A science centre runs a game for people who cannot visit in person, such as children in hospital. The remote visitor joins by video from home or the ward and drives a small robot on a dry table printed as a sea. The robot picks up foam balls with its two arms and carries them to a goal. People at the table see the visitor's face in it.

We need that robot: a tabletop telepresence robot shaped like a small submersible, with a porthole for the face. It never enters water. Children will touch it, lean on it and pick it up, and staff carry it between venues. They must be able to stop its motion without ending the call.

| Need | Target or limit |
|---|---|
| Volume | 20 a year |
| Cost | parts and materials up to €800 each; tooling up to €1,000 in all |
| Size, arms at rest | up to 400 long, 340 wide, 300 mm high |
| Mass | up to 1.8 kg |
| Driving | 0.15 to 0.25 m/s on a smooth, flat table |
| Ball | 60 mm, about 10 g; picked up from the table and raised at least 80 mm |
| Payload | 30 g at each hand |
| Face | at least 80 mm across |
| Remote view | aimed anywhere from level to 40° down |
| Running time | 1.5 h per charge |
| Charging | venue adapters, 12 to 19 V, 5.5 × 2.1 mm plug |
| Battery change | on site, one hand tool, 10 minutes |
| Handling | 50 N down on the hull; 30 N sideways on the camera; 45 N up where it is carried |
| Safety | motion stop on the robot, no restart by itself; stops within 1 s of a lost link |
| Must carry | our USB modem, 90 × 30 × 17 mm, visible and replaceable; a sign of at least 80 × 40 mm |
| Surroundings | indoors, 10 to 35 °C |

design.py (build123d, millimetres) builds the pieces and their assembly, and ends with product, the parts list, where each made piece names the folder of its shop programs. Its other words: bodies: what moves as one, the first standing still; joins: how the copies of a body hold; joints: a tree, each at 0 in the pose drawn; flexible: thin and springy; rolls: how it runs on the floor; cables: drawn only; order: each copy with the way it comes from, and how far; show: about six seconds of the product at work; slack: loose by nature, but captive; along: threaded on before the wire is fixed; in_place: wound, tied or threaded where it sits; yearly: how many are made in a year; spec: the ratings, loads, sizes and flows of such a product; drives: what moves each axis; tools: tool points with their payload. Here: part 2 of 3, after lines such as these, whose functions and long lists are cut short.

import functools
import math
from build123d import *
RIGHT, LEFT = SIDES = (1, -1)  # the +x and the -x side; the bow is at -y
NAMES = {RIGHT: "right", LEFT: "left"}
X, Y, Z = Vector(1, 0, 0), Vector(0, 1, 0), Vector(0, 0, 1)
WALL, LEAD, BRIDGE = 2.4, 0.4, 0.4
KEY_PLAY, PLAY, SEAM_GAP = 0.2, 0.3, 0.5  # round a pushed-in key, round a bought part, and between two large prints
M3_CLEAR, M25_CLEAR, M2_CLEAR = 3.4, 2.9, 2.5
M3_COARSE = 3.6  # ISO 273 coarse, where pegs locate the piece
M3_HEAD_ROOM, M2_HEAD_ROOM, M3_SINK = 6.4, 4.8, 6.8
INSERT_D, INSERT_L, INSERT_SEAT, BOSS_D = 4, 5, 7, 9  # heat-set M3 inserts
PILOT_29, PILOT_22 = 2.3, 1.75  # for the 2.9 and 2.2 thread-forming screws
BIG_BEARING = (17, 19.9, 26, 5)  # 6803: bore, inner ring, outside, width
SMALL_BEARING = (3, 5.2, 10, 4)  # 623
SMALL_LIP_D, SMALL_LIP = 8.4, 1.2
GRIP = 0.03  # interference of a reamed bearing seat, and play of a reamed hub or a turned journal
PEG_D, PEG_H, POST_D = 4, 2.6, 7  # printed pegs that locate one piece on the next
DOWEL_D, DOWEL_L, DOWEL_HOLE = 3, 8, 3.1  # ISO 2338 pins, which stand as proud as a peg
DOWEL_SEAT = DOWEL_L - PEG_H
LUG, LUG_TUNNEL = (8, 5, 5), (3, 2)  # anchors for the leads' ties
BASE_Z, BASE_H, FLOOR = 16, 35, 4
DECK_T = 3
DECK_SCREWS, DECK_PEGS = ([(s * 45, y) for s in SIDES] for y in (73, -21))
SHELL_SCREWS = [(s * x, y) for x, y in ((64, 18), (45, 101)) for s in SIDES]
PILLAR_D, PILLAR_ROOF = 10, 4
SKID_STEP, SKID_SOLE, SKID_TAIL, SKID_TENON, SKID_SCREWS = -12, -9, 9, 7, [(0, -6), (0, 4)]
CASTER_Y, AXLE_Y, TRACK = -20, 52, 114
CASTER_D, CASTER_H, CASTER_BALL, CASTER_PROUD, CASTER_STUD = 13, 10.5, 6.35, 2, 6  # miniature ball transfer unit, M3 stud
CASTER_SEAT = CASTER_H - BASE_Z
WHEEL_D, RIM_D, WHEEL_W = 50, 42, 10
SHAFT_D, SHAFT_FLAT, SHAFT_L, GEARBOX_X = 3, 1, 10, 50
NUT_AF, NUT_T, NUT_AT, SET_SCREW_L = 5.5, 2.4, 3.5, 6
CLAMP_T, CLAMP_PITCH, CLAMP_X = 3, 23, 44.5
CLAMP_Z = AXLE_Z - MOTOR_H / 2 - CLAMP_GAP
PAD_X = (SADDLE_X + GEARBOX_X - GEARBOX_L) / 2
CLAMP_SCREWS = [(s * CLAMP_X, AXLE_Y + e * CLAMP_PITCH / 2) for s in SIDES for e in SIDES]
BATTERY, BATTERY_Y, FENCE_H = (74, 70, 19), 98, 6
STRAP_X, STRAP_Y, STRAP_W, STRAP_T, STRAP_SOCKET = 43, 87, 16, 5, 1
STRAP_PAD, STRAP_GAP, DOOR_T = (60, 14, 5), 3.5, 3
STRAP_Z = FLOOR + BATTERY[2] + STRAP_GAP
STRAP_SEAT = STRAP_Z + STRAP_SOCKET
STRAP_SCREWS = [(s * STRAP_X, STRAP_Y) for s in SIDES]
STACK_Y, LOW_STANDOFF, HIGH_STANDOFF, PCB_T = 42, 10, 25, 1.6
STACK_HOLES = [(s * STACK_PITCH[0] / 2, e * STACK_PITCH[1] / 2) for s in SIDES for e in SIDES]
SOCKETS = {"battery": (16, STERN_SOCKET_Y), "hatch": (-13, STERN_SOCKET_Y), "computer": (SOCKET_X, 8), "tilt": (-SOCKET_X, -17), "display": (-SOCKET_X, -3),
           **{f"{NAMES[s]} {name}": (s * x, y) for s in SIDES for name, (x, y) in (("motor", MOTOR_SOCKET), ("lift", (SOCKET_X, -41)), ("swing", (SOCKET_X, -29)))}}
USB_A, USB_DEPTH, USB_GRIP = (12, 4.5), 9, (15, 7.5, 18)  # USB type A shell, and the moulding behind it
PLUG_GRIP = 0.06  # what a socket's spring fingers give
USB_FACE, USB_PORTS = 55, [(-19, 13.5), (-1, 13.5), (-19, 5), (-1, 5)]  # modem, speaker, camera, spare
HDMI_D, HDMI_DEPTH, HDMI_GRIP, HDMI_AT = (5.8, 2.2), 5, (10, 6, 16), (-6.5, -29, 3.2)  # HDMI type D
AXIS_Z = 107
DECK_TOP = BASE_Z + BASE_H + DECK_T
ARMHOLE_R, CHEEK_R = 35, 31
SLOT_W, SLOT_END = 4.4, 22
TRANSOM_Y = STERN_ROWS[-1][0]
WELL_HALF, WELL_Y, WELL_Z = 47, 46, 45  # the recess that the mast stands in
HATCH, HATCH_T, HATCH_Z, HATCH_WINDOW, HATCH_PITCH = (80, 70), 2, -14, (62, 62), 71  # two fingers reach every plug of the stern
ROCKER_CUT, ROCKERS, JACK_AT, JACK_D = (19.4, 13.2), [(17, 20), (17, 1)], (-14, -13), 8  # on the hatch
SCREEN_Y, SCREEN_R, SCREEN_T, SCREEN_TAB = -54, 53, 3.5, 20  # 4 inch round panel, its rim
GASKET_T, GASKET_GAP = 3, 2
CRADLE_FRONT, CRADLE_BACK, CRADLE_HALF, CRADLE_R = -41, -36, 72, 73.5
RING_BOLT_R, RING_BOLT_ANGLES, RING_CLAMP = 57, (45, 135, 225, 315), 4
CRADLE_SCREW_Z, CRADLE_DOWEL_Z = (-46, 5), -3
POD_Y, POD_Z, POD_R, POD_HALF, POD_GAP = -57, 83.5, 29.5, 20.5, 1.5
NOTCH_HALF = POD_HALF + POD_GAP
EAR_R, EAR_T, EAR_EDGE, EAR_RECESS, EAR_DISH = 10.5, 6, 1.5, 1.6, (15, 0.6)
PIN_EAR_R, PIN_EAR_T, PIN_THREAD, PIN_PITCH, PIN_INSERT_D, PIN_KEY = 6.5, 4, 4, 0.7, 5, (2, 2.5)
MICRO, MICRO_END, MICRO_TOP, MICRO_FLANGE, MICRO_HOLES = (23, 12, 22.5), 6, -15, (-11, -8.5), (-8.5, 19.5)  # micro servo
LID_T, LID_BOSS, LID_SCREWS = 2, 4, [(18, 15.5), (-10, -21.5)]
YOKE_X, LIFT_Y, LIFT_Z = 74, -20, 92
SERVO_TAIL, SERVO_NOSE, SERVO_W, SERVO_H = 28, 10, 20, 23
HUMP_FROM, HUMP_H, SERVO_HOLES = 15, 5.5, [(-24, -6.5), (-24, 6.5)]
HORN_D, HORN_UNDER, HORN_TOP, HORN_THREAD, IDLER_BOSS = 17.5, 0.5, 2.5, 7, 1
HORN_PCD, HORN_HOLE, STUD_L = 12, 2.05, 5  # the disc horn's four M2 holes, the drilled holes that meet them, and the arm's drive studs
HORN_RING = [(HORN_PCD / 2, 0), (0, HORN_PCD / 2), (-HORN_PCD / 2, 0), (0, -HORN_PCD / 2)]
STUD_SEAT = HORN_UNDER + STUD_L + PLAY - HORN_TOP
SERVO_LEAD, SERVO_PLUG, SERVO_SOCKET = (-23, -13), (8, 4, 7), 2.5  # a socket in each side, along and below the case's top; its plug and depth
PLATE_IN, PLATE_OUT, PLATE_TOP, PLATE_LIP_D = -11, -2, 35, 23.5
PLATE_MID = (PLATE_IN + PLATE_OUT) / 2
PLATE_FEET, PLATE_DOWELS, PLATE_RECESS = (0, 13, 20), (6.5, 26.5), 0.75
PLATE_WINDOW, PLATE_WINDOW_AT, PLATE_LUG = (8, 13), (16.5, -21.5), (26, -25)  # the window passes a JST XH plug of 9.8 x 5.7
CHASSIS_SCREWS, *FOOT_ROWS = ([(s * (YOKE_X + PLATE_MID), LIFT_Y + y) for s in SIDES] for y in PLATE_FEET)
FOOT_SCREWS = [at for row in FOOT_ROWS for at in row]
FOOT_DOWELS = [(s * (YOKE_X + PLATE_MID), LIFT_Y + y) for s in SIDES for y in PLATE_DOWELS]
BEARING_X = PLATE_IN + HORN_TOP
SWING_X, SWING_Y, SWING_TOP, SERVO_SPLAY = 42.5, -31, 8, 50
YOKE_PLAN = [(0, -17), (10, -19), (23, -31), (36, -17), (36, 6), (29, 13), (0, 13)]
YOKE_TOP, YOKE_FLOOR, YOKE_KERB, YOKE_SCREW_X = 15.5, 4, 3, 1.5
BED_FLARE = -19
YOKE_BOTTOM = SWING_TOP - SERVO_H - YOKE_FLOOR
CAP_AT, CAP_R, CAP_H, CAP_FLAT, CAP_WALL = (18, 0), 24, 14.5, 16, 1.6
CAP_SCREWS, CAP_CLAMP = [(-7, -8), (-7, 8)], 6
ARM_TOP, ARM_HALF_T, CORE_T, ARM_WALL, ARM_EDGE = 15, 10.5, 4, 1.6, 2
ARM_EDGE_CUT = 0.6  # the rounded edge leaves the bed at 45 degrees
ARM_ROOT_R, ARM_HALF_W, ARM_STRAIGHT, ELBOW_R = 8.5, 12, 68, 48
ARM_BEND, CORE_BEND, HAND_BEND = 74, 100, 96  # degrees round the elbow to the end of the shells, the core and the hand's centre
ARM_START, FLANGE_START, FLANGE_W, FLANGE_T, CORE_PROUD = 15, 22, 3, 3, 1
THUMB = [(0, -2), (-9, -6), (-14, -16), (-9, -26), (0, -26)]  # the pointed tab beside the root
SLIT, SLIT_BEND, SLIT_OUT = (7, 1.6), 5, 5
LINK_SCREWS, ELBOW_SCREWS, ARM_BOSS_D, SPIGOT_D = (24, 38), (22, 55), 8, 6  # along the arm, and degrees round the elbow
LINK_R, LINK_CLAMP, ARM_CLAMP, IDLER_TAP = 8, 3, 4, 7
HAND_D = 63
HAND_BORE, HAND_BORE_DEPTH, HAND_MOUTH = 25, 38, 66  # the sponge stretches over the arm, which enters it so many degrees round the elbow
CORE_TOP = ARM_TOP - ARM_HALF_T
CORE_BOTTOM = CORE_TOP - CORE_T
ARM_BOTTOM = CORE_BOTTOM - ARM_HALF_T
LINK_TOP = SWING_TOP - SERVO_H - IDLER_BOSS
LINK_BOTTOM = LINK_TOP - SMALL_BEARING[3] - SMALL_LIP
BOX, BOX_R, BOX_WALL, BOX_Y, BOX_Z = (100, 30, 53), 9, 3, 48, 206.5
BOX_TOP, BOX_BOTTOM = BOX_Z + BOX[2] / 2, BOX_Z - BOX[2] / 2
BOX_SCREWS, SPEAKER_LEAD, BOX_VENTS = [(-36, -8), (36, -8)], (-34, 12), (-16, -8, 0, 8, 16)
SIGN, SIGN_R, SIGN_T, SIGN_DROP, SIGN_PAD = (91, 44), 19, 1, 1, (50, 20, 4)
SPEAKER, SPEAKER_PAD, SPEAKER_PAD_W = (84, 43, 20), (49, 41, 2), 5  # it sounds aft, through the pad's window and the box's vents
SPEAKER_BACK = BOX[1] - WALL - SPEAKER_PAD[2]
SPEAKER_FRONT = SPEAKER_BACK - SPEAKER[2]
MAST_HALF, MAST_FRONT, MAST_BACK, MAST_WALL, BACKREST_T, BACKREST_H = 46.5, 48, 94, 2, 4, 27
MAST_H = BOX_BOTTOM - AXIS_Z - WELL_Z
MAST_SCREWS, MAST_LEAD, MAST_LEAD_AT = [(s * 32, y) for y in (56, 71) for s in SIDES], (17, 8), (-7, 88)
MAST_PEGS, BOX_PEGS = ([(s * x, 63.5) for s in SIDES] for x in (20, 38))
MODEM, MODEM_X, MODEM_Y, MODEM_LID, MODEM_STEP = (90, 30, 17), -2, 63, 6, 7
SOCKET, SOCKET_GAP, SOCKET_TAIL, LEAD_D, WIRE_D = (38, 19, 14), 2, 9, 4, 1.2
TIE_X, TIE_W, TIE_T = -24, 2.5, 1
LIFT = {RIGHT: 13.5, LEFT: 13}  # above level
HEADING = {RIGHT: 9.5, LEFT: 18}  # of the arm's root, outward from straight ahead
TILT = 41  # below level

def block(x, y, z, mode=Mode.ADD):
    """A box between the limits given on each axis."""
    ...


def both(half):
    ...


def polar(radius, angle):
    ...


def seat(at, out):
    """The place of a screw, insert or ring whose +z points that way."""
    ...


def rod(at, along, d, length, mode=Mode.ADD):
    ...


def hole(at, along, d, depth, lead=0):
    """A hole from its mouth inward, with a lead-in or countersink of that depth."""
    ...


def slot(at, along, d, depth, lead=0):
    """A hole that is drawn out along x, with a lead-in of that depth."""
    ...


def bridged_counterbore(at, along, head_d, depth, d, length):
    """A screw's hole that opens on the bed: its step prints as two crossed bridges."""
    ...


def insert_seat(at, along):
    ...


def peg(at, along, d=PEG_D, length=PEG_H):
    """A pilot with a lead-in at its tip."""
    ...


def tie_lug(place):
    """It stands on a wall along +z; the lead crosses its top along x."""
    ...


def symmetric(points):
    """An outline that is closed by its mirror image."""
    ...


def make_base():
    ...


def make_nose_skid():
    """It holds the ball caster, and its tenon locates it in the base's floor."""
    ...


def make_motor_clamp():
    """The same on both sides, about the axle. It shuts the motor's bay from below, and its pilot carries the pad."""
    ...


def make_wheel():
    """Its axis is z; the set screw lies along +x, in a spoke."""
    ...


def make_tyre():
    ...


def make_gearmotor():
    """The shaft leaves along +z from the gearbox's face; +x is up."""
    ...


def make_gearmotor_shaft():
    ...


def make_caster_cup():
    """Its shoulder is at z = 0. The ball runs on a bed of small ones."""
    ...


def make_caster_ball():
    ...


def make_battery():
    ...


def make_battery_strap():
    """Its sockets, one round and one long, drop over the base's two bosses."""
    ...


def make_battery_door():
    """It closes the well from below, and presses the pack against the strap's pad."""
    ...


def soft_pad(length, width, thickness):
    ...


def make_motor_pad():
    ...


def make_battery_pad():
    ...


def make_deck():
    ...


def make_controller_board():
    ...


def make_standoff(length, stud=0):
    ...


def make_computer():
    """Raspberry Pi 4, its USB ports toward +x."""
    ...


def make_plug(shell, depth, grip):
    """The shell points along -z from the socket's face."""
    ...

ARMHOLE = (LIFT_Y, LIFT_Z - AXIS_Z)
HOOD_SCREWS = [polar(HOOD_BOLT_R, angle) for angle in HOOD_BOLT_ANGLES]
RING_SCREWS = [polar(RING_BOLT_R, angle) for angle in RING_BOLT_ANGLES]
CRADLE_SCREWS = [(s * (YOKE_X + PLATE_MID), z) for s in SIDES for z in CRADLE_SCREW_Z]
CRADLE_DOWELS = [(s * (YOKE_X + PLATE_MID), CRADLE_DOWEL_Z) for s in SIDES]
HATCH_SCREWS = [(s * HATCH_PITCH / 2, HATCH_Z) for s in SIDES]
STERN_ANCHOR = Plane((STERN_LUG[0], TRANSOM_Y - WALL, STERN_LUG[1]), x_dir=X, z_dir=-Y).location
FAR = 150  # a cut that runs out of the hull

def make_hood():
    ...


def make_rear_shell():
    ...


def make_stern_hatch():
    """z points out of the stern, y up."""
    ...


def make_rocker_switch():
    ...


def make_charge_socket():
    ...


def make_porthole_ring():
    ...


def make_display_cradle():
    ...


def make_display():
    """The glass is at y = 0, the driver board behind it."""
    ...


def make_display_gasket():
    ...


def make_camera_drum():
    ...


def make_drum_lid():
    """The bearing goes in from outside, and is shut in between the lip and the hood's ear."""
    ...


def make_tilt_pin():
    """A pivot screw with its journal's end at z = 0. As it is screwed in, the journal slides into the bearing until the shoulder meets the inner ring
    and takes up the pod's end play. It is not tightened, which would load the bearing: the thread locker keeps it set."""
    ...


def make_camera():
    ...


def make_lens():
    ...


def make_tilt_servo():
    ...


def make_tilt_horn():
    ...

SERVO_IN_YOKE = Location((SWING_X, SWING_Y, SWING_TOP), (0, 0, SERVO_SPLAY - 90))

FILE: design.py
def servo_socket(s):
    """The floor of the socket in the case's +y or -y side."""
    return Plane((SERVO_LEAD[0], s * (SERVO_W / 2 - SERVO_SOCKET), SERVO_LEAD[1]), x_dir=X, z_dir=s * Y).location


def make_arm_servo():
    """The output is on z, the case's top at z = 0 and its tail toward -x."""
    with BuildPart() as servo:
        block((-SERVO_TAIL, SERVO_NOSE), both(SERVO_W / 2), (-SERVO_H, 0))
        fillet(servo.edges().filter_by(Axis.Z).group_by(Axis.X)[-1], 6)
        block((-SERVO_TAIL, -HUMP_FROM), both(SERVO_W / 2), (0, HUMP_H))
        fillet(servo.edges().filter_by(Axis.Z).group_by(Axis.X)[0], 1.5)
        chamfer(servo.faces().sort_by(Axis.Z)[-1].edges(), 0.8)
        rod((0, 0, -SERVO_H), -Z, 5, IDLER_BOSS)
        hole((0, 0, -SERVO_H - IDLER_BOSS), Z, 3, IDLER_TAP)
        hole((0, 0, 0), -Z, 6.06, 5)
        for s in SIDES:
            block((-20, -10), (s * (SERVO_W / 2 - 1.5), s * SERVO_W), (-8, -2), Mode.SUBTRACT)  # label recess
            with Locations(servo_socket(s)):
                block(both(SERVO_PLUG[0] / 2), both((SERVO_PLUG[1] - PLUG_GRIP) / 2), (0, SERVO_SOCKET), Mode.SUBTRACT)
        for x, y in SERVO_HOLES:
            hole((x, y, HUMP_H), -Z, 2, 6)
            hole((x, y, -SERVO_H), Z, 2, 6)
    return servo.part


def make_arm_horn():
    """A flat disc on the output shaft, tapped M3 in the middle and M2 on its ring."""
    with BuildPart() as horn:
        rod((0, 0, -5), Z, 6, 6)
        rod((0, 0, HORN_UNDER), Z, HORN_D, HORN_TOP - HORN_UNDER)
        hole((0, 0, HORN_TOP), -Z, 3, HORN_THREAD)
        for x, y in HORN_RING:
            hole((x, y, HORN_TOP), -Z, 2, HORN_TOP - HORN_UNDER)
    return horn.part


def make_servo_plug():
    with BuildPart() as plug:
        block(both(SERVO_PLUG[0] / 2), both(SERVO_PLUG[1] / 2), (0, SERVO_PLUG[2]))
        chamfer(plug.edges().group_by(Axis.Z)[0], PLAY)
    return plug.part


def mirrored(part):
    with BuildPart() as other:
        mirror(part, Plane.YZ)
    return other.part


def plate_anchor(s):
    return Plane((s * PLATE_IN, *PLATE_LUG), x_dir=Y, z_dir=-s * X).location


PLATE_DOWEL_SEATS = [*(((PLATE_MID, y, DECK_TOP - LIFT_Z), Z) for y in PLATE_DOWELS), ((PLATE_MID, CRADLE_BACK - LIFT_Y, CRADLE_DOWEL_Z - ARMHOLE[1]), Y)]


@functools.cache
def make_right_shoulder_plate():
    front, back, bottom = CRADLE_BACK - LIFT_Y, CHEEK_R - SEAM_GAP, DECK_TOP - LIFT_Z
    with BuildPart() as plate:
        block((PLATE_IN, PLATE_OUT), (front, back), (bottom, PLATE_TOP))
        hole((PLATE_IN, 0, 0), X, BIG_BEARING[2] - GRIP, HORN_TOP + BIG_BEARING[3], 2 * LEAD)
        hole((PLATE_IN, 0, 0), X, PLATE_LIP_D, PLATE_OUT - PLATE_IN)
        block((PLATE_IN, PLATE_IN + HUMP_H), both(SERVO_W / 2 + PLAY), (-SERVO_TAIL - PLAY, PLAY - HUMP_FROM), Mode.SUBTRACT)
        for z, y in SERVO_HOLES:
            hole((PLATE_OUT, y, z), -X, M2_CLEAR, PLATE_OUT - PLATE_IN)
            hole((PLATE_OUT, y, z), -X, M2_HEAD_ROOM, PLATE_RECESS)  # keeps the head clear of the yoke
        with BuildSketch(Plane.YZ.offset(PLATE_IN)):  # pocket that lightens it
            with Locations((back - 8, PLATE_TOP / 2 - 7)):
                RectangleRounded(11, PLATE_TOP + 7, 2)
        extrude(amount=PLATE_OUT - PLATE_IN - WALL, mode=Mode.SUBTRACT)
        with BuildSketch(Plane.YZ.offset(PLATE_IN)):
            with Locations(PLATE_WINDOW_AT):
                RectangleRounded(*PLATE_WINDOW, 1)
        extrude(amount=PLATE_OUT - PLATE_IN, mode=Mode.SUBTRACT)
        tie_lug(plate_anchor(RIGHT))
        for y in PLATE_FEET:
            insert_seat((PLATE_MID, y, bottom), Z)
        for z in CRADLE_SCREW_Z:
            insert_seat((PLATE_MID, front, z - ARMHOLE[1]), Y)
        for at, along in PLATE_DOWEL_SEATS:
            hole(at, along, DOWEL_D - GRIP, DOWEL_SEAT, LEAD)
    return plate.part


def make_left_shoulder_plate():
    return mirrored(make_right_shoulder_plate())


YOKE_CAP_SCREWS = [(CAP_AT[0] + x, CAP_AT[1] + y) for x, y in CAP_SCREWS]
YOKE_RING = [s * HORN_PCD / 2 for s in SIDES]  # heights of the two M2 screws beside the middle one


@functools.cache
def make_right_yoke():
    side = SERVO_W / 2 + PLAY
    with BuildPart() as yoke:
        rod((BEARING_X, 0, 0), X, BIG_BEARING[0], -BEARING_X)
        chamfer(yoke.edges().sort_by(Axis.X)[0], LEAD)
        rod((BEARING_X + BIG_BEARING[3], 0, 0), X, BIG_BEARING[1], -BEARING_X)
        with BuildSketch(Plane.XY.offset(YOKE_BOTTOM)) as plan:
            Polygon(*YOKE_PLAN, align=None)
            fillet(plan.vertices(), 2)
        extrude(amount=YOKE_TOP - YOKE_BOTTOM)
        # Bed of the swing servo, open to the front above a kerb
        with Locations(SERVO_IN_YOKE):
            block((-SERVO_TAIL - PLAY, 0), both(side), (-SERVO_H, SERVO_H), Mode.SUBTRACT)
            block((-SERVO_TAIL - PLAY, 0), (-SERVO_W, 0), (YOKE_KERB - SERVO_H, SERVO_H), Mode.SUBTRACT)
            for x, y in SERVO_HOLES:
                hole((x, y, -SERVO_H), -Z, M2_CLEAR, YOKE_FLOOR)
        with BuildSketch(Plane(SERVO_IN_YOKE * Pos(0, 0, -SERVO_H))):  # lead-in of the bed
            Polygon(*((x, s * y) for s in SIDES for x, y in ((BED_FLARE, side), (0, side - BED_FLARE / 3))[::s]), align=None)
        extrude(amount=2 * SERVO_H, dir=Z, mode=Mode.SUBTRACT)
        # Three screws bolt the trunnion flat onto the horn; the floor of their pocket prints as crossed bridges
        with BuildSketch(Plane.YZ.offset(YOKE_SCREW_X)):
            Rectangle(M3_HEAD_ROOM, HORN_PCD + M2_HEAD_ROOM)
        extrude(amount=SWING_X, mode=Mode.SUBTRACT)
        for z, d in ((0, M3_CLEAR), *((z, HORN_HOLE) for z in YOKE_RING)):
            half = (d + PLAY / 2) / 2
            with Locations((YOKE_SCREW_X, 0, z)):
                block((-BRIDGE, 0), both(M3_HEAD_ROOM / 2), both(half), Mode.SUBTRACT)
                block((-2 * BRIDGE, 0), both(half), both(half), Mode.SUBTRACT)
            hole((BEARING_X, 0, z), X, d, YOKE_SCREW_X - BEARING_X)
        for x, y in YOKE_CAP_SCREWS:
            hole((x, y, YOKE_TOP), -Z, M3_CLEAR, CAP_CLAMP)
        with BuildSketch(Plane.XY.offset(YOKE_BOTTOM)):  # teardrops: these holes print lying
            with Locations(*YOKE_CAP_SCREWS):
                Circle(M3_HEAD_ROOM / 2)
                Rectangle(M3_HEAD_ROOM / 2, M3_HEAD_ROOM / 2, rotation=135, align=Align.MIN)
        extrude(amount=YOKE_TOP - CAP_CLAMP - YOKE_BOTTOM, mode=Mode.SUBTRACT)
    return yoke.part


def make_left_yoke():
    return mirrored(make_right_yoke())


def make_shoulder_cap():
    radius = (CAP_R ** 2 + CAP_H ** 2) / (2 * CAP_H)
    with BuildPart() as room:
        with Locations((0, 0, CAP_H - radius)):
            Sphere(radius - CAP_WALL)
        block((CAP_WALL - CAP_FLAT, CAP_R), both(CAP_R), (0, CAP_H), Mode.INTERSECT)
        for x, y in CAP_SCREWS:
            hole((x, y, 0), Z, ARM_BOSS_D, CAP_H)
    with BuildPart() as cap:
        with Locations((0, 0, CAP_H - radius)):
            Sphere(radius)
        block((-CAP_FLAT, radius), both(radius), (0, radius), Mode.INTERSECT)
        rod((0, 0, 0), Z, 2 * (CAP_R - LEAD), radius, Mode.INTERSECT)  # a blunt rim
        add(room.part, mode=Mode.SUBTRACT)
        for x, y in CAP_SCREWS:
            hole((x, y, 0), Z, PILOT_29, 8)
    return cap.part


# ---------------------------------------------------------------- arms

def round_elbow(angle, out=0):
    """A point on the right arm's bend."""
    x, y = polar(ELBOW_R + out, -angle)
    return x - ELBOW_R, y - ARM_STRAIGHT


ARM_SCREWS = [(0, -along) for along in LINK_SCREWS] + [round_elbow(angle) for angle in ELBOW_SCREWS]


def arm_plan(grow=0, start=0, bend=ARM_BEND):
    """The right arm from above: it widens along the straight, then curves inward."""
    root, half = ARM_ROOT_R + grow, ARM_HALF_W + grow
    with BuildSketch() as plan:
        with BuildLine():
            for s in SIDES:
                Line((s * root, 0), round_elbow(0, s * half))
                ThreePointArc(*(round_elbow(angle, s * half) for angle in (0, bend / 2, bend)))
            Line(round_elbow(bend, half), round_elbow(bend, -half))
            ThreePointArc((-root, 0), (0, root), (root, 0))
        make_face()
        fillet(plan.vertices().sort_by_distance((*round_elbow(bend), 0))[:2], ARM_EDGE + 1)
        if start:
            with Locations((0, 0)):
                Rectangle(2 * ELBOW_R, 2 * start, mode=Mode.SUBTRACT)
    return plan.sketch


def arm_shell(split, way, plan):
    """A hollow half of the arm with its flange and bosses, from the core's face outward."""
    face = Pos(0, 0, split)
    with BuildPart() as shell:
        extrude(face * plan, ARM_HALF_T + ARM_EDGE_CUT, way)
        fillet(shell.faces().sort_by(Axis((0, 0, 0), way))[-1].edges(), ARM_EDGE)
        extrude(face * Pos(way * ARM_HALF_T) * plan, ARM_EDGE, way, mode=Mode.SUBTRACT)
        extrude(face * arm_plan(FLANGE_W, FLANGE_START), FLANGE_T, way)
        extrude(face * arm_plan(-ARM_WALL, LINK_SCREWS[0], ARM_BEND - 2), ARM_HALF_T - ARM_WALL, way, mode=Mode.SUBTRACT)
        for x, y in ARM_SCREWS:
            rod((x, y, split), way, ARM_BOSS_D + 2, ARM_HALF_T - 1)
    return shell.part


@functools.cache
def make_right_arm_top():
    lug = SWING_TOP + HORN_TOP
    shell = arm_shell(CORE_TOP, Z, arm_plan())
    with BuildPart() as top:
        add(shell)
        with BuildSketch(Plane.XY.offset(lug)) as thumb:
            Polygon(*THUMB, align=None)
            fillet(thumb.vertices(), 1.5)
        extrude(amount=ARM_TOP - lug)
        block(both(ELBOW_R), both(ARM_START), (CORE_TOP, lug), Mode.SUBTRACT)
        for x, y in HORN_RING:  # the horn's four studs drive the arm
            hole((x, y, lug), Z, HORN_HOLE, STUD_SEAT, PLAY)
        hole((0, 0, ARM_TOP), -Z, M3_CLEAR, ARM_HALF_T)
        with BuildSketch(Plane.XY.offset(ARM_TOP)):
            with Locations(round_elbow(SLIT_BEND, SLIT_OUT)):
                Rectangle(*SLIT, rotation=-SLIT_BEND)
        extrude(amount=-ARM_WALL, mode=Mode.SUBTRACT)
        # Spigots locate the core
        for x, y in ARM_SCREWS:
            peg((x, y, CORE_TOP), -Z, SPIGOT_D, CORE_T - SEAM_GAP)
            hole((x, y, CORE_BOTTOM), Z, PILOT_29, 11)
    return top.part


def make_left_arm_top():
    return mirrored(make_right_arm_top())


@functools.cache
def make_right_arm_bottom():
    shell = arm_shell(CORE_BOTTOM, -Z, arm_plan(0, ARM_START))
    with BuildPart() as bottom:
        add(shell)
        for x, y in ARM_SCREWS[:len(LINK_SCREWS)]:
            hole((x, y, CORE_BOTTOM), -Z, M3_CLEAR, ARM_HALF_T)
        for x, y in ARM_SCREWS[len(LINK_SCREWS):]:
            bridged_counterbore((x, y, ARM_BOTTOM), Z, M3_HEAD_ROOM, ARM_HALF_T - ARM_CLAMP, M3_CLEAR, ARM_HALF_T)
    return bottom.part


def make_left_arm_bottom():
    return mirrored(make_right_arm_bottom())


def make_arm_core():
    """The same on both arms, turned over. Its tang carries the hand."""
    with BuildPart() as core:
        extrude(arm_plan(CORE_PROUD, ARM_START, CORE_BEND), CORE_T / 2, both=True)
        for x, y in ARM_SCREWS:
            for s in SIDES:
                hole((x, y, s * CORE_T / 2), -s * Z, SPIGOT_D + 2 * PLAY, CORE_T / 2, PLAY)
        with BuildSketch():
            with Locations((0, (-LINK_SCREWS[1] - ARM_STRAIGHT) / 2 - 9)):
                SlotOverall(ARM_STRAIGHT - LINK_SCREWS[1], ARM_HALF_W, rotation=90)
        extrude(amount=CORE_T, both=True, mode=Mode.SUBTRACT)
    return core.part


def make_idler_link():
    with BuildPart() as link:
        with BuildSketch(Plane.XY.offset(LINK_BOTTOM)):
            with Locations((0, -LINK_SCREWS[1] / 2)):
                SlotCenterToCenter(LINK_SCREWS[1], 2 * LINK_R, rotation=90)
        extrude(amount=LINK_TOP - LINK_BOTTOM)
        chamfer(link.edges().group_by(Axis.Z)[0], LEAD)
        with BuildSketch(Plane.XY.offset(LINK_TOP)):
            with Locations((0, -sum(LINK_SCREWS) / 2)):
                SlotCenterToCenter(LINK_SCREWS[1] - LINK_SCREWS[0], 2 * LINK_R - 4, rotation=90)
        extrude(amount=ARM_BOTTOM - LINK_TOP)
        hole((0, 0, LINK_TOP), -Z, SMALL_BEARING[2] - GRIP, SMALL_BEARING[3], LEAD)
        hole((0, 0, LINK_TOP), -Z, SMALL_LIP_D, LINK_TOP - LINK_BOTTOM)
        for along in LINK_SCREWS:
            bridged_counterbore((0, -along, LINK_BOTTOM), Z, M3_HEAD_ROOM, ARM_BOTTOM - LINK_CLAMP - LINK_BOTTOM, M3_CLEAR, ARM_BOTTOM - LINK_BOTTOM)
    return link.part


HAND_WAY = (Vector(round_elbow(HAND_MOUTH)) - Vector(round_elbow(HAND_BEND))).normalized()  # from the ball's centre to its mouth


def make_hand():
    """A sponge ball as sold, with one straight round bore."""
    with BuildPart() as hand:
        Sphere(HAND_D / 2)
        hole(HAND_WAY * HAND_D / 2, -HAND_WAY, HAND_BORE, HAND_BORE_DEPTH)
    return hand.part


# ---------------------------------------------------------------- mast, top box and modem

def make_mast():
    """It stands on z = 0 in the rear shell's recess."""
    rest = BOX_Y + BOX[1]
    with BuildPart() as mast:
        with BuildSketch(Plane.YZ):
            Polygon((MAST_FRONT, 0), (MAST_BACK, 0), (MAST_BACK, MAST_H + 5), (rest + BACKREST_T, MAST_H + BACKREST_H), (rest, MAST_H + BACKREST_H),
                    (rest, MAST_H), (MAST_FRONT, MAST_H), align=None)
        extrude(amount=MAST_HALF, both=True)
        inner = both(MAST_HALF - MAST_WALL)
        block(inner, (MAST_FRONT + MAST_WALL, rest), (WALL, FAR), Mode.SUBTRACT)
        block(inner, (rest + BACKREST_T, MAST_BACK), (WALL, FAR), Mode.SUBTRACT)
        # Ways for the cable tie, and a window behind the speaker
        for s in SIDES:
            block((s * TIE_X - TIE_W, s * TIE_X + TIE_W), (MAST_FRONT, MAST_BACK), (MAST_H - 2 * TIE_T, FAR), Mode.SUBTRACT)
        block(both(abs(TIE_X)), (rest, MAST_BACK), (MAST_H, FAR), Mode.SUBTRACT)
        for x, y in MAST_SCREWS:
            hole((x, y, 0), Z, M3_COARSE, WALL)
        for (x, y), cut in zip(MAST_PEGS, (hole, slot)):
            cut((x, y, 0), Z, PEG_D + PLAY, WALL, LEAD)
        for x, y in BOX_PEGS:
            block((x - math.copysign(POST_D / 2, x), math.copysign(MAST_HALF, x)), (y - POST_D / 2, y + POST_D / 2), (0, MAST_H))
            peg((x, y, MAST_H), Z)
        for x, z in BOX_SCREWS:
            level = MAST_H + BOX[2] / 2 + z
            block((x - BOSS_D / 2, x + BOSS_D / 2), (rest, rest + INSERT_SEAT + 1.5), (0, level + BOSS_D / 2))
            insert_seat((x, rest, level), Y)
        with BuildSketch():
            with Locations(MAST_LEAD_AT):
                RectangleRounded(*MAST_LEAD, 2)
        extrude(amount=WALL, mode=Mode.SUBTRACT)
    return mast.part


def make_top_box():
    """Its open front is at y = 0."""
    with BuildPart() as box:
        with BuildSketch(Plane.XZ):
            RectangleRounded(BOX[0], BOX[2], BOX_R)
        extrude(amount=-BOX[1])
        chamfer(box.edges().group_by(Axis.Y)[-1], 2 * LEAD)
        with BuildSketch(Plane.XZ):
            RectangleRounded(BOX[0] - 2 * BOX_WALL, BOX[2] - 2 * BOX_WALL, BOX_R - BOX_WALL)
        extrude(amount=WALL - BOX[1], mode=Mode.SUBTRACT)
        fillet(box.edges().group_by(Axis.Y)[0], 1)
        with BuildSketch(Plane.XZ.offset(-BOX[1])):
            with Locations(*BOX_SCREWS):
                Circle(M3_COARSE / 2)
            with Locations(SPEAKER_LEAD):
                RectangleRounded(*MAST_LEAD, 2)
            with Locations(*((x, 0) for x in BOX_VENTS)):
                SlotOverall(BOX[1], SLOT_W, rotation=90)
        extrude(amount=WALL, mode=Mode.SUBTRACT)
        for (x, y), cut in zip(BOX_PEGS, (hole, slot)):
            cut((x, y - BOX_Y, -BOX[2] / 2), Z, PEG_D + PLAY, BOX_WALL, LEAD)
    return box.part


def make_speaker():
    with BuildPart() as speaker:
        with BuildSketch(Plane.XZ.offset(-SPEAKER_FRONT)):
            RectangleRounded(*SPEAKER[:2], BOX_R)
        extrude(amount=-SPEAKER[2])
        with BuildSketch(Plane.XZ.offset(-SPEAKER_BACK)):  # grille
            with GridLocations(4, 0, 9, 1):
                SlotOverall(28, 2, rotation=90)
        extrude(amount=1.5, mode=Mode.SUBTRACT)
    return speaker.part


def make_speaker_pad():
    length, width, thickness = SPEAKER_PAD
    with BuildPart() as pad:
        add(soft_pad(*SPEAKER_PAD))
        add(soft_pad(length - 2 * SPEAKER_PAD_W, width - 2 * SPEAKER_PAD_W, thickness), mode=Mode.SUBTRACT)
    return pad.part


def make_sign():
    with BuildPart() as sign:
        with BuildSketch():
            RectangleRounded(*SIGN, SIGN_R)
        extrude(amount=SIGN_T)
    return sign.part


def make_sign_pad():
    return soft_pad(*SIGN_PAD)


def make_modem():
    """It lies on z = 0, its USB plug toward -x."""
    length, width, height = MODEM
    with BuildPart() as modem:
        block((0, length), both(width / 2), (height - MODEM_LID, height))
        block((0, length - MODEM_STEP), both(width / 2), (0, height - MODEM_LID))
        fillet(modem.edges().filter_by(Axis.Z).group_by(Axis.X)[-1], 3)
        chamfer(modem.faces().sort_by(Axis.Z)[-1].edges(), 1)
        block((15, 59), both(width / 2 - 3), (height - 0.4, height), Mode.SUBTRACT)  # window
        with BuildSketch(Plane.XY.offset(height)):  # key panel with two buttons
            with Locations((74, 0)):
                RectangleRounded(27, width - 6, 1.5)
                with GridLocations(10, 0, 2, 1):
                    Circle(4, mode=Mode.SUBTRACT)
        extrude(amount=-0.6, mode=Mode.SUBTRACT)
        with Locations((0, 0, SOCKET[2] / 2)):
            block((-SOCKET_GAP - USB_DEPTH, 0), both(USB_A[0] / 2), both((USB_A[1] + PLUG_GRIP) / 2))
    return modem.part


def make_extension_socket():
    """The mouth is at x = 0, on the lead's axis; the lead leaves toward -x."""
    length, width, height = SOCKET
    with BuildPart() as socket:
        with BuildSketch(Plane.YZ):
            RectangleRounded(width, height, 3)
        extrude(amount=10 - length)
        for x, size in ((10 - length, (width, height, 3)), (-length, (10, 9, 4))):
            with BuildSketch(Plane.YZ.offset(x)):
                RectangleRounded(*size)
        loft()
        block((-12, -11), both(width), (height / 2 - 1, height), Mode.SUBTRACT)
        rod((-length, 0, 0), -X, LEAD_D + 2, SOCKET_TAIL)
        for rib in range(1, SOCKET_TAIL, 3):
            rod((-length - rib, 0, 0), -X, LEAD_D + 4.5, 2)
        block((-USB_DEPTH, 0), both(USB_A[0] / 2), both(USB_A[1] / 2), Mode.SUBTRACT)
    return socket.part


def make_cable_tie():
    """Drawn tight round the top box and the extension socket."""
    top, half = BOX[2] / 2 + SOCKET[2], SOCKET[1] / 2
    with BuildPart() as tie:
        with BuildSketch(Plane.YZ):
            with Locations((BOX[1] / 2, 0)):
                loop = Polygon(*symmetric([(BOX[1] / 2, -BOX[2] / 2), (BOX[1] / 2, BOX[2] / 2), (half - 1, top)]), align=None, mode=Mode.PRIVATE)
            offset(loop, TIE_T)
            add(loop, mode=Mode.SUBTRACT)
        extrude(amount=TIE_W / 2, both=True)
        block(both(TIE_W), (BOX[1] / 2 - 2.5, BOX[1] / 2 + 2.5), (top + TIE_T / 2, top + 5))
    return tie.part


def make_lead_tie(d):
    """Drawn tight round a lug's bar and a lead of that thickness."""
    top = LUG[2] + d
    with BuildPart() as tie:
        with BuildSketch(Plane.YZ):
            with Locations((0, (LUG_TUNNEL[1] + top) / 2)):
                RectangleRounded(LUG[1] + 2 * TIE_T, top - LUG_TUNNEL[1] + 2 * TIE_T, TIE_T)
                Rectangle(LUG[1], top - LUG_TUNNEL[1], mode=Mode.SUBTRACT)
        extrude(amount=TIE_W / 2, both=True)
        block(both(TIE_W), both(2), (top + TIE_T / 2, top + 4))
    return tie.part


# ---------------------------------------------------------------- standard parts

def make_screw(d, length, head_d, head_h, kind="pan"):
    """The head bears on z = 0 and the shank points to -z; a countersunk head lies below z = 0."""
    tip = 0.8 * d if kind == "tapping" else 0.12 * d
    with BuildPart() as screw:
        with BuildSketch(Plane.XZ):
            shank = [(0, -length), (0.1 * d if kind == "tapping" else d / 2 - tip, -length), (d / 2, tip - length)]
            if kind == "countersunk":
                head = [(d / 2, -head_h), (head_d / 2, 0), (0, 0)]
            elif kind == "cap":
                head = [(d / 2, 0), (head_d / 2, 0), (head_d / 2, head_h), (0, head_h)]
            else:
                head = [(d / 2, 0), (head_d / 2, 0), (head_d / 2, 0.4 * head_h), (0.42 * head_d, 0.75 * head_h), (0.29 * head_d, head_h), (0, head_h)]
            Polygon(*shank, *head, align=None)
        revolve(axis=Axis.Z)
        with BuildSketch(Plane.XY.offset(0 if kind == "countersunk" else head_h)):
            if kind in ("pan", "tapping"):
                Rectangle(0.9 * d, 0.2 * d)
                Rectangle(0.2 * d, 0.9 * d)
            else:
                RegularPolygon(d / 2.4 if kind == "cap" else d / 3, 6, major_radius=False)
        extrude(amount=-0.55 * head_h, mode=Mode.SUBTRACT)
    return screw.part


def make_ring(bore, outside, width, top=None):
    """An insert, or one ring of a bearing."""
    with BuildPart() as ring:
        start = (0, 0, 0 if top is None else top - width)
        rod(start, Z, outside, width)
        hole(start, Z, bore, width)
    return ring.part


def make_nut(d, across_flats, thickness):
    with BuildPart() as nut:
        with BuildSketch():
            RegularPolygon(across_flats / 2, 6, major_radius=False)
            Circle(d / 2, mode=Mode.SUBTRACT)
        extrude(amount=thickness)
    return nut.part


def make_pin(d, length, along=-Z):
    """A set screw or dowel, with one end at z = 0."""
    with BuildPart() as pin:
        rod((0, 0, 0), along, d, length)
        chamfer(pin.edges().filter_by(GeomType.CIRCLE), 0.1 * d)
    return pin.part


# ---------------------------------------------------------------- places

BASE = Pos(0, 0, BASE_Z)
DECK = Pos(0, 0, BASE_Z + BASE_H)
HULL = Pos(0, 0, AXIS_Z)

BOARD = Pos(0, STACK_Y, DECK_TOP + LOW_STANDOFF)
UPPER_BOARD = BOARD * Pos(0, 0, PCB_T + HIGH_STANDOFF)
COMPUTER = UPPER_BOARD * Rot(0, 0, 90)
POD = HULL * Location((0, POD_Y, POD_Z), (TILT, 0, 0))
TOP_BOX = Pos(0, BOX_Y, BOX_Z)
MAST = HULL * Pos(0, 0, WELL_Z)
STERN = HULL * Plane((0, TRANSOM_Y, HATCH_Z), x_dir=-X, z_dir=Y).location
EXTENSION = Pos(MODEM_X - SOCKET_GAP, MODEM_Y, BOX_TOP + SOCKET[2] / 2)
MOTOR = {s: Plane((s * GEARBOX_X, AXLE_Y, WHEEL_D / 2), x_dir=Z, z_dir=s * X).location for s in SIDES}
WHEEL = {s: MOTOR[s] * Pos(0, 0, TRACK / 2 - GEARBOX_X) for s in SIDES}
CLAMP = {s: BASE * Location((0, AXLE_Y, 0), (0, 0, 90 - 90 * s)) for s in SIDES}
SHOULDER = {s: Pos(s * YOKE_X, LIFT_Y, LIFT_Z) for s in SIDES}
YOKE = {s: SHOULDER[s] * Rot(-LIFT[s], 0, 0) for s in SIDES}
LIFT_SERVO = {s: SHOULDER[s] * Plane((s * PLATE_IN, 0, 0), x_dir=Z, z_dir=s * X).location for s in SIDES}
LIFT_HORN = {s: YOKE[s] * Plane((s * PLATE_IN, 0, 0), x_dir=Y, z_dir=s * X).location for s in SIDES}
SWING_SERVO = {s: YOKE[s] * Location((s * SWING_X, SWING_Y, SWING_TOP), (0, 0, s * SERVO_SPLAY - 90)) for s in SIDES}
ARM = {s: YOKE[s] * Location((s * SWING_X, SWING_Y, 0), (0, 0, s * HEADING[s])) for s in SIDES}
SWING_HORN = {s: ARM[s] * Pos(0, 0, SWING_TOP) for s in SIDES}
SWING_PLUG = {s: SWING_SERVO[s] * servo_socket(-s) for s in SIDES}
CORE = {s: ARM[s] * Location((0, 0, CORE_TOP - CORE_T / 2), (0, 90 - 90 * s, 0)) for s in SIDES}
HAND = {s: CORE[s] * Pos(*round_elbow(HAND_BEND)) for s in SIDES}
USB_PLUGS = [COMPUTER * Plane((USB_FACE, y, z), x_dir=Y, z_dir=X).location for y, z in USB_PORTS[:3]]
HDMI_PLUG = COMPUTER * Plane(HDMI_AT, x_dir=X, z_dir=-Y).location

if __name__ == "__main__":
    insert = make_ring(3, INSERT_D, INSERT_L, top=0)
    button = {length: make_screw(3, length, 5.7, 1.65, "button") for length in (6, 8, 10, 12)}
    sunk = make_screw(3, 10, 6.7, 1.86, "countersunk")
    tapping = {length: make_screw(2.9, length, 5.5, 2.4, "tapping") for length in (13, 22)}
    small_tapping = make_screw(2.2, 9.5, 4.2, 1.8, "tapping")
    stack_screw, servo_screw = make_screw(2.5, 6, 5, 2.1), make_screw(2, 8, 4, 1.6)
    ring_screw, stud, dowel, servo_plug = make_screw(2, 12, 4, 1.6), make_pin(2, STUD_L), make_pin(DOWEL_D, DOWEL_L, Z), make_servo_plug()
    horn_screw, yoke_screw, idler_screw = make_screw(3, 10, 5.6, 2.4), make_screw(3, 16, 5.5, 3, "cap"), make_screw(3, 10, 5.5, 3, "cap")
    big_inner, big_outer = make_ring(*BIG_BEARING[:2], BIG_BEARING[3]), make_ring(BIG_BEARING[1] + 0.6, *BIG_BEARING[2:])
    small_inner, small_outer = make_ring(*SMALL_BEARING[:2], SMALL_BEARING[3]), make_ring(SMALL_BEARING[1] + 0.6, *SMALL_BEARING[2:])
    motor, shaft, wheel, tyre, clamp = make_gearmotor(), make_gearmotor_shaft(), make_wheel(), make_tyre(), make_motor_clamp()
    wheel_nut, set_screw = make_nut(3, NUT_AF, NUT_T), make_pin(3, SET_SCREW_L)
    low_standoff, high_standoff, usb_plug = make_standoff(LOW_STANDOFF), make_standoff(HIGH_STANDOFF, 6), make_plug(USB_A, USB_DEPTH, USB_GRIP)
    servo, horn, cap, core, link, hand = make_arm_servo(), make_arm_horn(), make_shoulder_cap(), make_arm_core(), make_idler_link(), make_hand()
    rocker, servo_tie, motor_pad = make_rocker_switch(), make_lead_tie(WIRE_D), make_motor_pad()
    assembly = Compound(children=[
        BASE * make_base(),  # Base-1
        *[BASE * seat((x, y, 0), -Z) * insert for x, y in CLAMP_SCREWS],  # Clamp insert
        *[BASE * Pos(x, y, STRAP_SEAT) * insert for x, y in STRAP_SCREWS],  # Base insert
        *[BASE * Pos(x, y, BASE_H) * insert for x, y in DECK_SCREWS],  # Base insert
        *[BASE * seat((x, y, 0), -Z) * insert for x, y in STRAP_SCREWS],  # Door insert
        BASE * make_nose_skid(),  # Nose skid-1
        *[BASE * Pos(x, y, 0) * insert for x, y in SKID_SCREWS],  # Skid insert
        BASE * seat((0, CASTER_Y, CASTER_SEAT), -Z) * insert,  # Caster insert-1
        BASE * Pos(0, CASTER_Y, CASTER_SEAT) * make_caster_cup(),  # Caster cup-1
        Pos(0, CASTER_Y, CASTER_BALL / 2) * make_caster_ball(),  # Caster ball-1
        *[BASE * Pos(x, y, FLOOR - PLAY) * sunk for x, y in SKID_SCREWS],  # Floor screw
        *[MOTOR[s] * motor for s in SIDES],  # Gearmotor
        *[MOTOR[s] * shaft for s in SIDES],  # Gearmotor shaft
        *[WHEEL[s] * wheel for s in SIDES],  # Wheel
        *[WHEEL[s] * tyre for s in SIDES],  # Tyre
        *[WHEEL[s] * Plane((NUT_AT, 0, 0), x_dir=Z, z_dir=X).location * wheel_nut for s in SIDES],  # Wheel nut
        *[WHEEL[s] * seat((SHAFT_FLAT + SET_SCREW_L, 0, 0), X) * set_screw for s in SIDES],  # Set screw
        *[CLAMP[s] * Pos(PAD_X, 0, CLAMP_Z) * motor_pad for s in SIDES],  # Motor pad
        *[CLAMP[s] * clamp for s in SIDES],  # Motor clamp
        *[BASE * seat((x, y, -CLAMP_T), -Z) * button[8] for x, y in CLAMP_SCREWS],  # Clamp screw
        BASE * Pos(0, BATTERY_Y, FLOOR) * make_battery(),  # Battery-1
        BASE * Pos(0, STRAP_Y, STRAP_Z - STRAP_PAD[2]) * make_battery_pad(),  # Battery pad-1
        BASE * Pos(0, STRAP_Y, STRAP_Z) * make_battery_strap(),  # Battery strap-1
        *[BASE * Pos(x, y, STRAP_Z + STRAP_T) * button[10] for x, y in STRAP_SCREWS],  # Strap screw
        BASE * make_battery_door(),  # Battery door-1
        *[BASE * seat((x, y, -DOOR_T), -Z) * button[8] for x, y in STRAP_SCREWS],  # Door screw
        DECK * make_deck(),  # Deck-1
        *[Pos(x, y, DECK_TOP) * button[8] for x, y in DECK_SCREWS],  # Deck screw
        *[BOARD * Pos(x, y, -LOW_STANDOFF) * low_standoff for x, y in STACK_HOLES],  # Low standoff
        *[BOARD * seat((x, y, -LOW_STANDOFF - DECK_T), -Z) * stack_screw for x, y in STACK_HOLES],  # Standoff screw
        BOARD * make_controller_board(),  # Controller board-1
        *[BOARD * Pos(x, y, PCB_T) * high_standoff for x, y in STACK_HOLES],  # High standoff
        COMPUTER * make_computer(),  # Computer-1
        *[UPPER_BOARD * Pos(x, y, PCB_T) * stack_screw for x, y in STACK_HOLES],  # Computer screw
        *[place * usb_plug for place in USB_PLUGS],  # USB plug
        HDMI_PLUG * make_plug(HDMI_D, HDMI_DEPTH, HDMI_GRIP),  # HDMI plug-1
        SHOULDER[RIGHT] * make_right_shoulder_plate(),  # Right shoulder plate-1
        SHOULDER[LEFT] * make_left_shoulder_plate(),  # Left shoulder plate-1
        *[seat((x, y, DECK_TOP), -Z) * insert for s in SIDES for x, y in CHASSIS_SCREWS + FOOT_SCREWS if s * x > 0],  # Foot insert
        *[Pos(x, y, DECK_TOP - PEG_H) * dowel for x, y in FOOT_DOWELS],  # Foot dowel
        *[HULL * seat((x, CRADLE_BACK - PEG_H, z), Y) * dowel for x, z in CRADLE_DOWELS],  # Cradle dowel
        *[DECK * seat((x, y, 0), -Z) * button[8] for x, y in FOOT_SCREWS],  # Foot screw
        *[BASE * seat((x, y, BASE_H - PILLAR_ROOF), -Z) * button[12] for x, y in CHASSIS_SCREWS],  # Chassis screw
        *[SHOULDER[s] * plate_anchor(s) * servo_tie for s in SIDES],  # Servo lead tie
        *[HULL * seat((x, CRADLE_BACK, z), -Y) * insert for x, z in CRADLE_SCREWS],  # Plate insert
        *[LIFT_SERVO[s] * Pos(0, 0, HORN_TOP) * big_outer for s in SIDES],  # Lift bearing outer
        *[LIFT_SERVO[s] * Pos(0, 0, HORN_TOP) * big_inner for s in SIDES],  # Lift bearing inner
        *[LIFT_SERVO[s] * servo for s in SIDES],  # Lift servo
        *[LIFT_HORN[s] * horn for s in SIDES],  # Lift horn
        *[LIFT_SERVO[s] * Pos(x, y, PLATE_OUT - PLATE_IN - PLATE_RECESS) * servo_screw for s in SIDES for x, y in SERVO_HOLES],  # Lift servo screw
        HULL * make_display_cradle(),  # Display cradle-1
        HULL * seat((0, SCREEN_Y + SCREEN_T + GASKET_GAP, 0), -Y) * make_display_gasket(),  # Display gasket-1
        HULL * Pos(0, SCREEN_Y, 0) * make_display(),  # Display-1
        HULL * make_porthole_ring(),  # Porthole ring-1
        *[HULL * seat((x, SCREEN_Y + RING_CLAMP, z), Y) * small_tapping for x, z in RING_SCREWS],  # Ring screw
        *[HULL * seat((x, CRADLE_FRONT, z), -Y) * button[10] for x, z in CRADLE_SCREWS],  # Cradle screw
        HULL * make_hood(),  # Hood-1
        *[HULL * seat((x, CRADLE_FRONT, z), Y) * insert for x, z in HOOD_SCREWS],  # Hood insert
        *[HULL * seat((x, CRADLE_BACK, z), Y) * button[10] for x, z in HOOD_SCREWS],  # Hood screw
        POD * make_camera_drum(),  # Camera drum-1
        POD * make_camera(),  # Camera-1
        POD * make_lens(),  # Lens-1
        POD * make_tilt_servo(),  # Tilt servo-1
        POD * make_tilt_horn(),  # Tilt horn-1
        *[POD * seat((MICRO_FLANGE[1], 0, z), X) * small_tapping for z in MICRO_HOLES],  # Tilt servo screw
        POD * make_drum_lid(),  # Drum lid-1
        *[POD * seat((POD_HALF - LID_T, y, z), X) * small_tapping for y, z in LID_SCREWS],  # Lid screw
        POD * seat((POD_HALF, 0, 0), -X) * small_outer,  # Tilt bearing outer-1
        POD * seat((POD_HALF, 0, 0), -X) * small_inner,  # Tilt bearing inner-1
        POD * seat((NOTCH_HALF + PIN_EAR_T, 0, 0), X) * make_ring(PIN_THREAD, PIN_INSERT_D, PIN_EAR_T, top=0),  # Ear insert-1
        POD * seat((POD_HALF - SMALL_BEARING[3], 0, 0), X) * make_tilt_pin(),  # Tilt pin-1
        POD * seat((EAR_RECESS - NOTCH_HALF - EAR_T, 0, 0), -X) * make_screw(2, 6, 4, 1.6),  # Tilt horn screw-1
        HULL * make_rear_shell(),  # Rear shell-1
        *[seat((x, y, DECK_TOP), -Z) * insert for x, y in SHELL_SCREWS],  # Lug insert
        *[BASE * seat((x, y, BASE_H - PILLAR_ROOF), -Z) * button[12] for x, y in SHELL_SCREWS],  # Shell screw
        *[HULL * seat((x, TRANSOM_Y, z), Y) * insert for x, z in HATCH_SCREWS],  # Transom insert
        HULL * STERN_ANCHOR * make_lead_tie(LEAD_D),  # Modem lead tie-1
        STERN * make_stern_hatch(),  # Stern hatch-1
        *[HULL * seat((x, TRANSOM_Y + HATCH_T, z), Y) * button[8] for x, z in HATCH_SCREWS],  # Hatch screw
        STERN * Pos(*ROCKERS[0], HATCH_T) * rocker,  # Stop switch-1
        STERN * Pos(*ROCKERS[1], HATCH_T) * rocker,  # Main switch-1
        STERN * Pos(*JACK_AT, HATCH_T) * make_charge_socket(),  # Charge socket-1
        STERN * Pos(*JACK_AT, -4) * make_nut(JACK_D, 13, 4),  # Socket nut-1
        *[MAST * Pos(x, y, 0) * insert for x, y in MAST_SCREWS],  # Mast insert
        MAST * make_mast(),  # Mast-1
        *[MAST * Pos(x, y, WALL) * button[8] for x, y in MAST_SCREWS],  # Mast screw
        TOP_BOX * make_top_box(),  # Top box-1
        *[TOP_BOX * seat((x, BOX[1], z), -Y) * insert for x, z in BOX_SCREWS],  # Backrest insert
        *[TOP_BOX * seat((x, BOX[1] - WALL, z), -Y) * button[8] for x, z in BOX_SCREWS],  # Box screw
        TOP_BOX * Location((0, BOX[1] - WALL, 0), (90, 0, 0)) * make_speaker_pad(),  # Speaker pad-1
        TOP_BOX * make_speaker(),  # Speaker-1
        TOP_BOX * Location((0, SPEAKER_FRONT, -SIGN_DROP), (90, 0, 0)) * make_sign_pad(),  # Sign pad-1
        TOP_BOX * Location((0, SPEAKER_FRONT - SIGN_PAD[2], -SIGN_DROP), (90, 0, 0)) * make_sign(),  # Sign-1
        EXTENSION * make_extension_socket(),  # Extension socket-1
        Pos(MODEM_X, MODEM_Y, BOX_TOP) * make_modem(),  # Modem-1
        TOP_BOX * Pos(TIE_X, 0, 0) * make_cable_tie(),  # Cable tie-1
        YOKE[RIGHT] * make_right_yoke(),  # Right yoke-1
        YOKE[LEFT] * make_left_yoke(),  # Left yoke-1
        *[YOKE[s] * seat((s * YOKE_SCREW_X, 0, 0), s * X) * yoke_screw for s in SIDES],  # Yoke screw
        *[YOKE[s] * seat((s * YOKE_SCREW_X, 0, z), s * X) * ring_screw for s in SIDES for z in YOKE_RING],  # Yoke ring screw
        *[SWING_SERVO[s] * servo for s in SIDES],  # Swing servo
        *[SWING_PLUG[s] * servo_plug for s in SIDES],  # Servo plug
        *[SWING_HORN[s] * horn for s in SIDES],  # Swing horn
        *[SWING_HORN[s] * Pos(x, y, HORN_UNDER + STUD_L) * stud for s in SIDES for x, y in HORN_RING],  # Drive stud
        *[SWING_SERVO[s] * seat((x, y, -SERVO_H - YOKE_FLOOR), -Z) * servo_screw for s in SIDES for x, y in SERVO_HOLES],  # Swing servo screw
        *[YOKE[s] * Location((s * CAP_AT[0], CAP_AT[1], YOKE_TOP), (0, 0, 90 - 90 * s)) * cap for s in SIDES],  # Shoulder cap
        *[YOKE[s] * seat((s * x, y, YOKE_TOP - CAP_CLAMP), -Z) * tapping[13] for s in SIDES for x, y in YOKE_CAP_SCREWS],  # Cap screw
        ARM[RIGHT] * make_right_arm_top(),  # Right arm top-1
        ARM[LEFT] * make_left_arm_top(),  # Left arm top-1
        *[CORE[s] * core for s in SIDES],  # Arm core
        ARM[RIGHT] * make_right_arm_bottom(),  # Right arm bottom-1
        ARM[LEFT] * make_left_arm_bottom(),  # Left arm bottom-1
        *[ARM[s] * seat((s * x, y, CORE_BOTTOM - ARM_CLAMP), -Z) * tapping[13] for s in SIDES for x, y in ARM_SCREWS[len(LINK_SCREWS):]],  # Elbow screw
        *[ARM[s] * Pos(0, 0, ARM_TOP) * horn_screw for s in SIDES],  # Horn screw
        *[ARM[s] * link for s in SIDES],  # Idler link
        *[ARM[s] * seat((0, 0, LINK_TOP), -Z) * small_outer for s in SIDES],  # Idler bearing outer
        *[ARM[s] * seat((0, 0, LINK_TOP), -Z) * small_inner for s in SIDES],  # Idler bearing inner
        *[ARM[s] * seat((0, 0, LINK_TOP - SMALL_BEARING[3]), -Z) * idler_screw for s in SIDES],  # Idler screw
        *[ARM[s] * seat((0, -along, ARM_BOTTOM - LINK_CLAMP), -Z) * tapping[22] for s in SIDES for along in LINK_SCREWS],  # Link screw
        *[HAND[s] * hand for s in SIDES],  # Hand
    ])


# ---------------------------------------------------------------- the product

YELLOW, PALE, CREAM, BLACK = "#f7d117 plastic", "#fbe08a plastic", "#efe2a8 plastic", "#141414 plastic"
NUMBER = {RIGHT: 1, LEFT: 2}


def spot(place, *point):
    return [round(v, 2) for v in (place * Pos(*point)).position]


def way(place, *direction):
    return [round(v, 4) for v in (place * Pos(*direction)).position - place.position]


def copies(name, count=1, first=1):
    return [f"{name}-{first + k}" for k in range(count)]


def on(s, *names, each=1):
    """The copies of these pieces on one side."""
    return [copy for name in names for copy in copies(name, each, (NUMBER[s] - 1) * each + 1)]


def own(s, name):
    """The copy of a handed piece."""
    return f"{NAMES[s].title()} {name}-1"


def made(name, material, finish):
    return {name: {"folder": name.lower().replace(" ", "_"), "material": material, "finish": finish}}


def tapped(d, pitch, start, along, depth, male=False):
    return {"male": male, "d": d, "pitch": pitch, "from": list(start), "to": list(Vector(start) + along * depth)}


def put(names, direction, travel, **more):
    return {"put": names, "from": list(direction), "travel": travel, **more}


def stop(at, body="frame", row=None):
    """A point of a lead; row: the step from wire to wire, where a socket or a tie sets it."""
    return {"at": Vector(at), "body": body, "row": row}


def lead(d, colours, first, last, *points):
    """One cable, or wires side by side, through these points. It starts and ends in the directions given."""
    stops = [point if isinstance(point, dict) else stop(point) for point in points]
    legs = [(b["at"] - a["at"]).normalized() for a, b in zip(stops, stops[1:])]
    ways = [Vector(to).normalized() for to in (first, *(a + b for a, b in zip(legs, legs[1:])), last)]
    rows, row = [], X + Y + Z
    for point, to in zip(reversed(stops), reversed(ways)):
        row = (row - to * row.dot(to)).normalized() * (d + 0.1) if point["row"] is None else point["row"]
        rows.insert(0, row)
    return [{"d": d, "finish": f"{colour} plastic",
             "through": [[point["body"], [round(v, 2) for v in point["at"] + row * (k - (len(colours) - 1) / 2)], [round(v, 3) for v in to]]
                         for point, to, row in zip(stops, ways, rows)]} for k, colour in enumerate(colours)]


def socket(name, row, height=PCB_T, mouth=0):
    return stop(spot(BOARD * Pos(0, mouth), *SOCKETS[name], height), row=row)


def plug_in(name, row):
    """The last two points of a lead that comes down into a socket of the controller."""
    return socket(name, row, 14), socket(name, row)


def tied(place, d, row=None):
    """Two points of a lead, at the ends of the lug that it is tied to."""
    return [stop(spot(place, e * LUG[0] / 2, 0, LUG[2] + d / 2), row=row) for e in (-1, 1)]


def in_pod(*points):
    return [stop(spot(POD, *point), "camera pod") for point in points]


PH, XH, VH = 2, 2.5, 3.96  # pitches of the JST sockets
# The bus servos run straight off the two-cell pack. They report position, load and temperature, and go limp when blocked or over 70 C.
ARM_SERVO = "serial bus servo 38 x 20 x 23 for 2S packs, with idler boss, disc horn and overload cut-out, metal gears 290:1, 7.4 V 1 A, 0.6 N m"
TILT_SERVO = "serial bus micro servo 23 x 12 x 29 for 2S packs, with overload cut-out, metal gears 260:1, 7.4 V 0.6 A, 0.2 N m"
GEARMOTOR = "N20 DC gear motor 210:1 with Hall encoder, 6 V 0.7 A, 100 rpm, 0.27 N m"
CASTER = "miniature ball transfer caster, ball 6.35, body 13 x 10.5, stud M3, 10 kg"
SERVO_CASE = {"bought": ARM_SERVO, "material": "PA6-GF30", "finish": "#6e1f12 plastic", "grams": 26,
              "threads": [tapped(3, 0.5, (0, 0, -SERVO_H - IDLER_BOSS), Z, IDLER_TAP),
                          *(tapped(2, 0.4, (x, y, z), along, 6) for x, y in SERVO_HOLES for z, along in ((HUMP_H, -Z), (-SERVO_H, Z)))]}
SERVO_HORN = {"bought": ARM_SERVO, "material": "aluminium 6061-T6", "finish": "aluminium", "grams": 2,
              "threads": [tapped(3, 0.5, (0, 0, HORN_TOP), -Z, HORN_THREAD), *(tapped(2, 0.4, (x, y, HORN_TOP), -Z, HORN_TOP - HORN_UNDER) for x, y in HORN_RING)]}
STANDARD = {
    "INSERT M4x4": ["Ear insert"],
    "INSERT M3x5": ["Base insert", "Clamp insert", "Door insert", "Skid insert", "Caster insert", "Foot insert", "Plate insert", "Hood insert", "Lug insert",
                    "Transom insert", "Mast insert", "Backrest insert"],
    "ISO7380 M3x8": ["Deck screw", "Foot screw", "Hatch screw", "Mast screw", "Door screw", "Clamp screw", "Box screw"],
    "ISO7380 M3x10": ["Strap screw", "Cradle screw", "Hood screw"],
    "ISO7380 M3x12": ["Shell screw", "Chassis screw"],
    "ISO10642 M3x10": ["Floor screw"], "ISO4762 M3x16": ["Yoke screw"], "ISO4762 M3x10": ["Idler screw"], "ISO7045 M3x10": ["Horn screw"],
    "ISO7045 M2x12": ["Yoke ring screw"], "ISO4026 M2x5": ["Drive stud"], "ISO2338 3x8": ["Foot dowel", "Cradle dowel"],
    "ISO7045 M2.5x6": ["Standoff screw", "Computer screw"], "ISO7045 M2x8": ["Lift servo screw", "Swing servo screw"], "ISO7045 M2x6": ["Tilt horn screw"],
    "TAPPING 2.2x9.5": ["Ring screw", "Tilt servo screw", "Lid screw"], "TAPPING 2.9x13": ["Cap screw", "Elbow screw"], "TAPPING 2.9x22": ["Link screw"],
    "ISO4032 M3": ["Wheel nut"], "ISO4026 M3x6": ["Set screw"], "ISO4035 M8x1": ["Socket nut"],
    "BEARING 6803": ["Lift bearing outer", "Lift bearing inner"],
    "BEARING 623": ["Idler bearing outer", "Idler bearing inner", "Tilt bearing outer", "Tilt bearing inner"],
}
INSERTS = {"Base-1": copies("Base insert", 4) + copies("Clamp insert", 4) + copies("Door insert", 2), "Nose skid-1": copies("Skid insert", 2) + ["Caster insert-1"],
           "Hood-1": copies("Hood insert", 4) + ["Ear insert-1"], "Mast-1": copies("Backrest insert", 2),
           "Rear shell-1": copies("Lug insert", 4) + copies("Transom insert", 2) + copies("Mast insert", 4),
           **{own(s, "shoulder plate"): on(s, "Foot insert", each=3) + on(s, "Plate insert", each=2) for s in SIDES}}


def drive_steps(s):
    return [{"group": f"{NAMES[s]} wheel", "steps": [{"put": on(s, "Wheel")}, put(on(s, "Wheel nut"), s * X, 12)]},
            {"group": f"{NAMES[s]} drive", "steps": [
                {"put": on(s, "Gearmotor", "Gearmotor shaft")}, put([f"@{NAMES[s]} wheel"], s * X, 15),
                put(on(s, "Set screw"), Z, 25), put(on(s, "Tyre"), s * X, 15)]},
            {"group": f"{NAMES[s]} clamp", "steps": [{"put": on(s, "Motor clamp")}, put(on(s, "Motor pad"), Z, 10)]},
            put([f"@{NAMES[s]} drive"], -Z, 40), put([f"@{NAMES[s]} clamp"], -Z, 25), put(on(s, "Clamp screw", each=2), -Z, 25)]
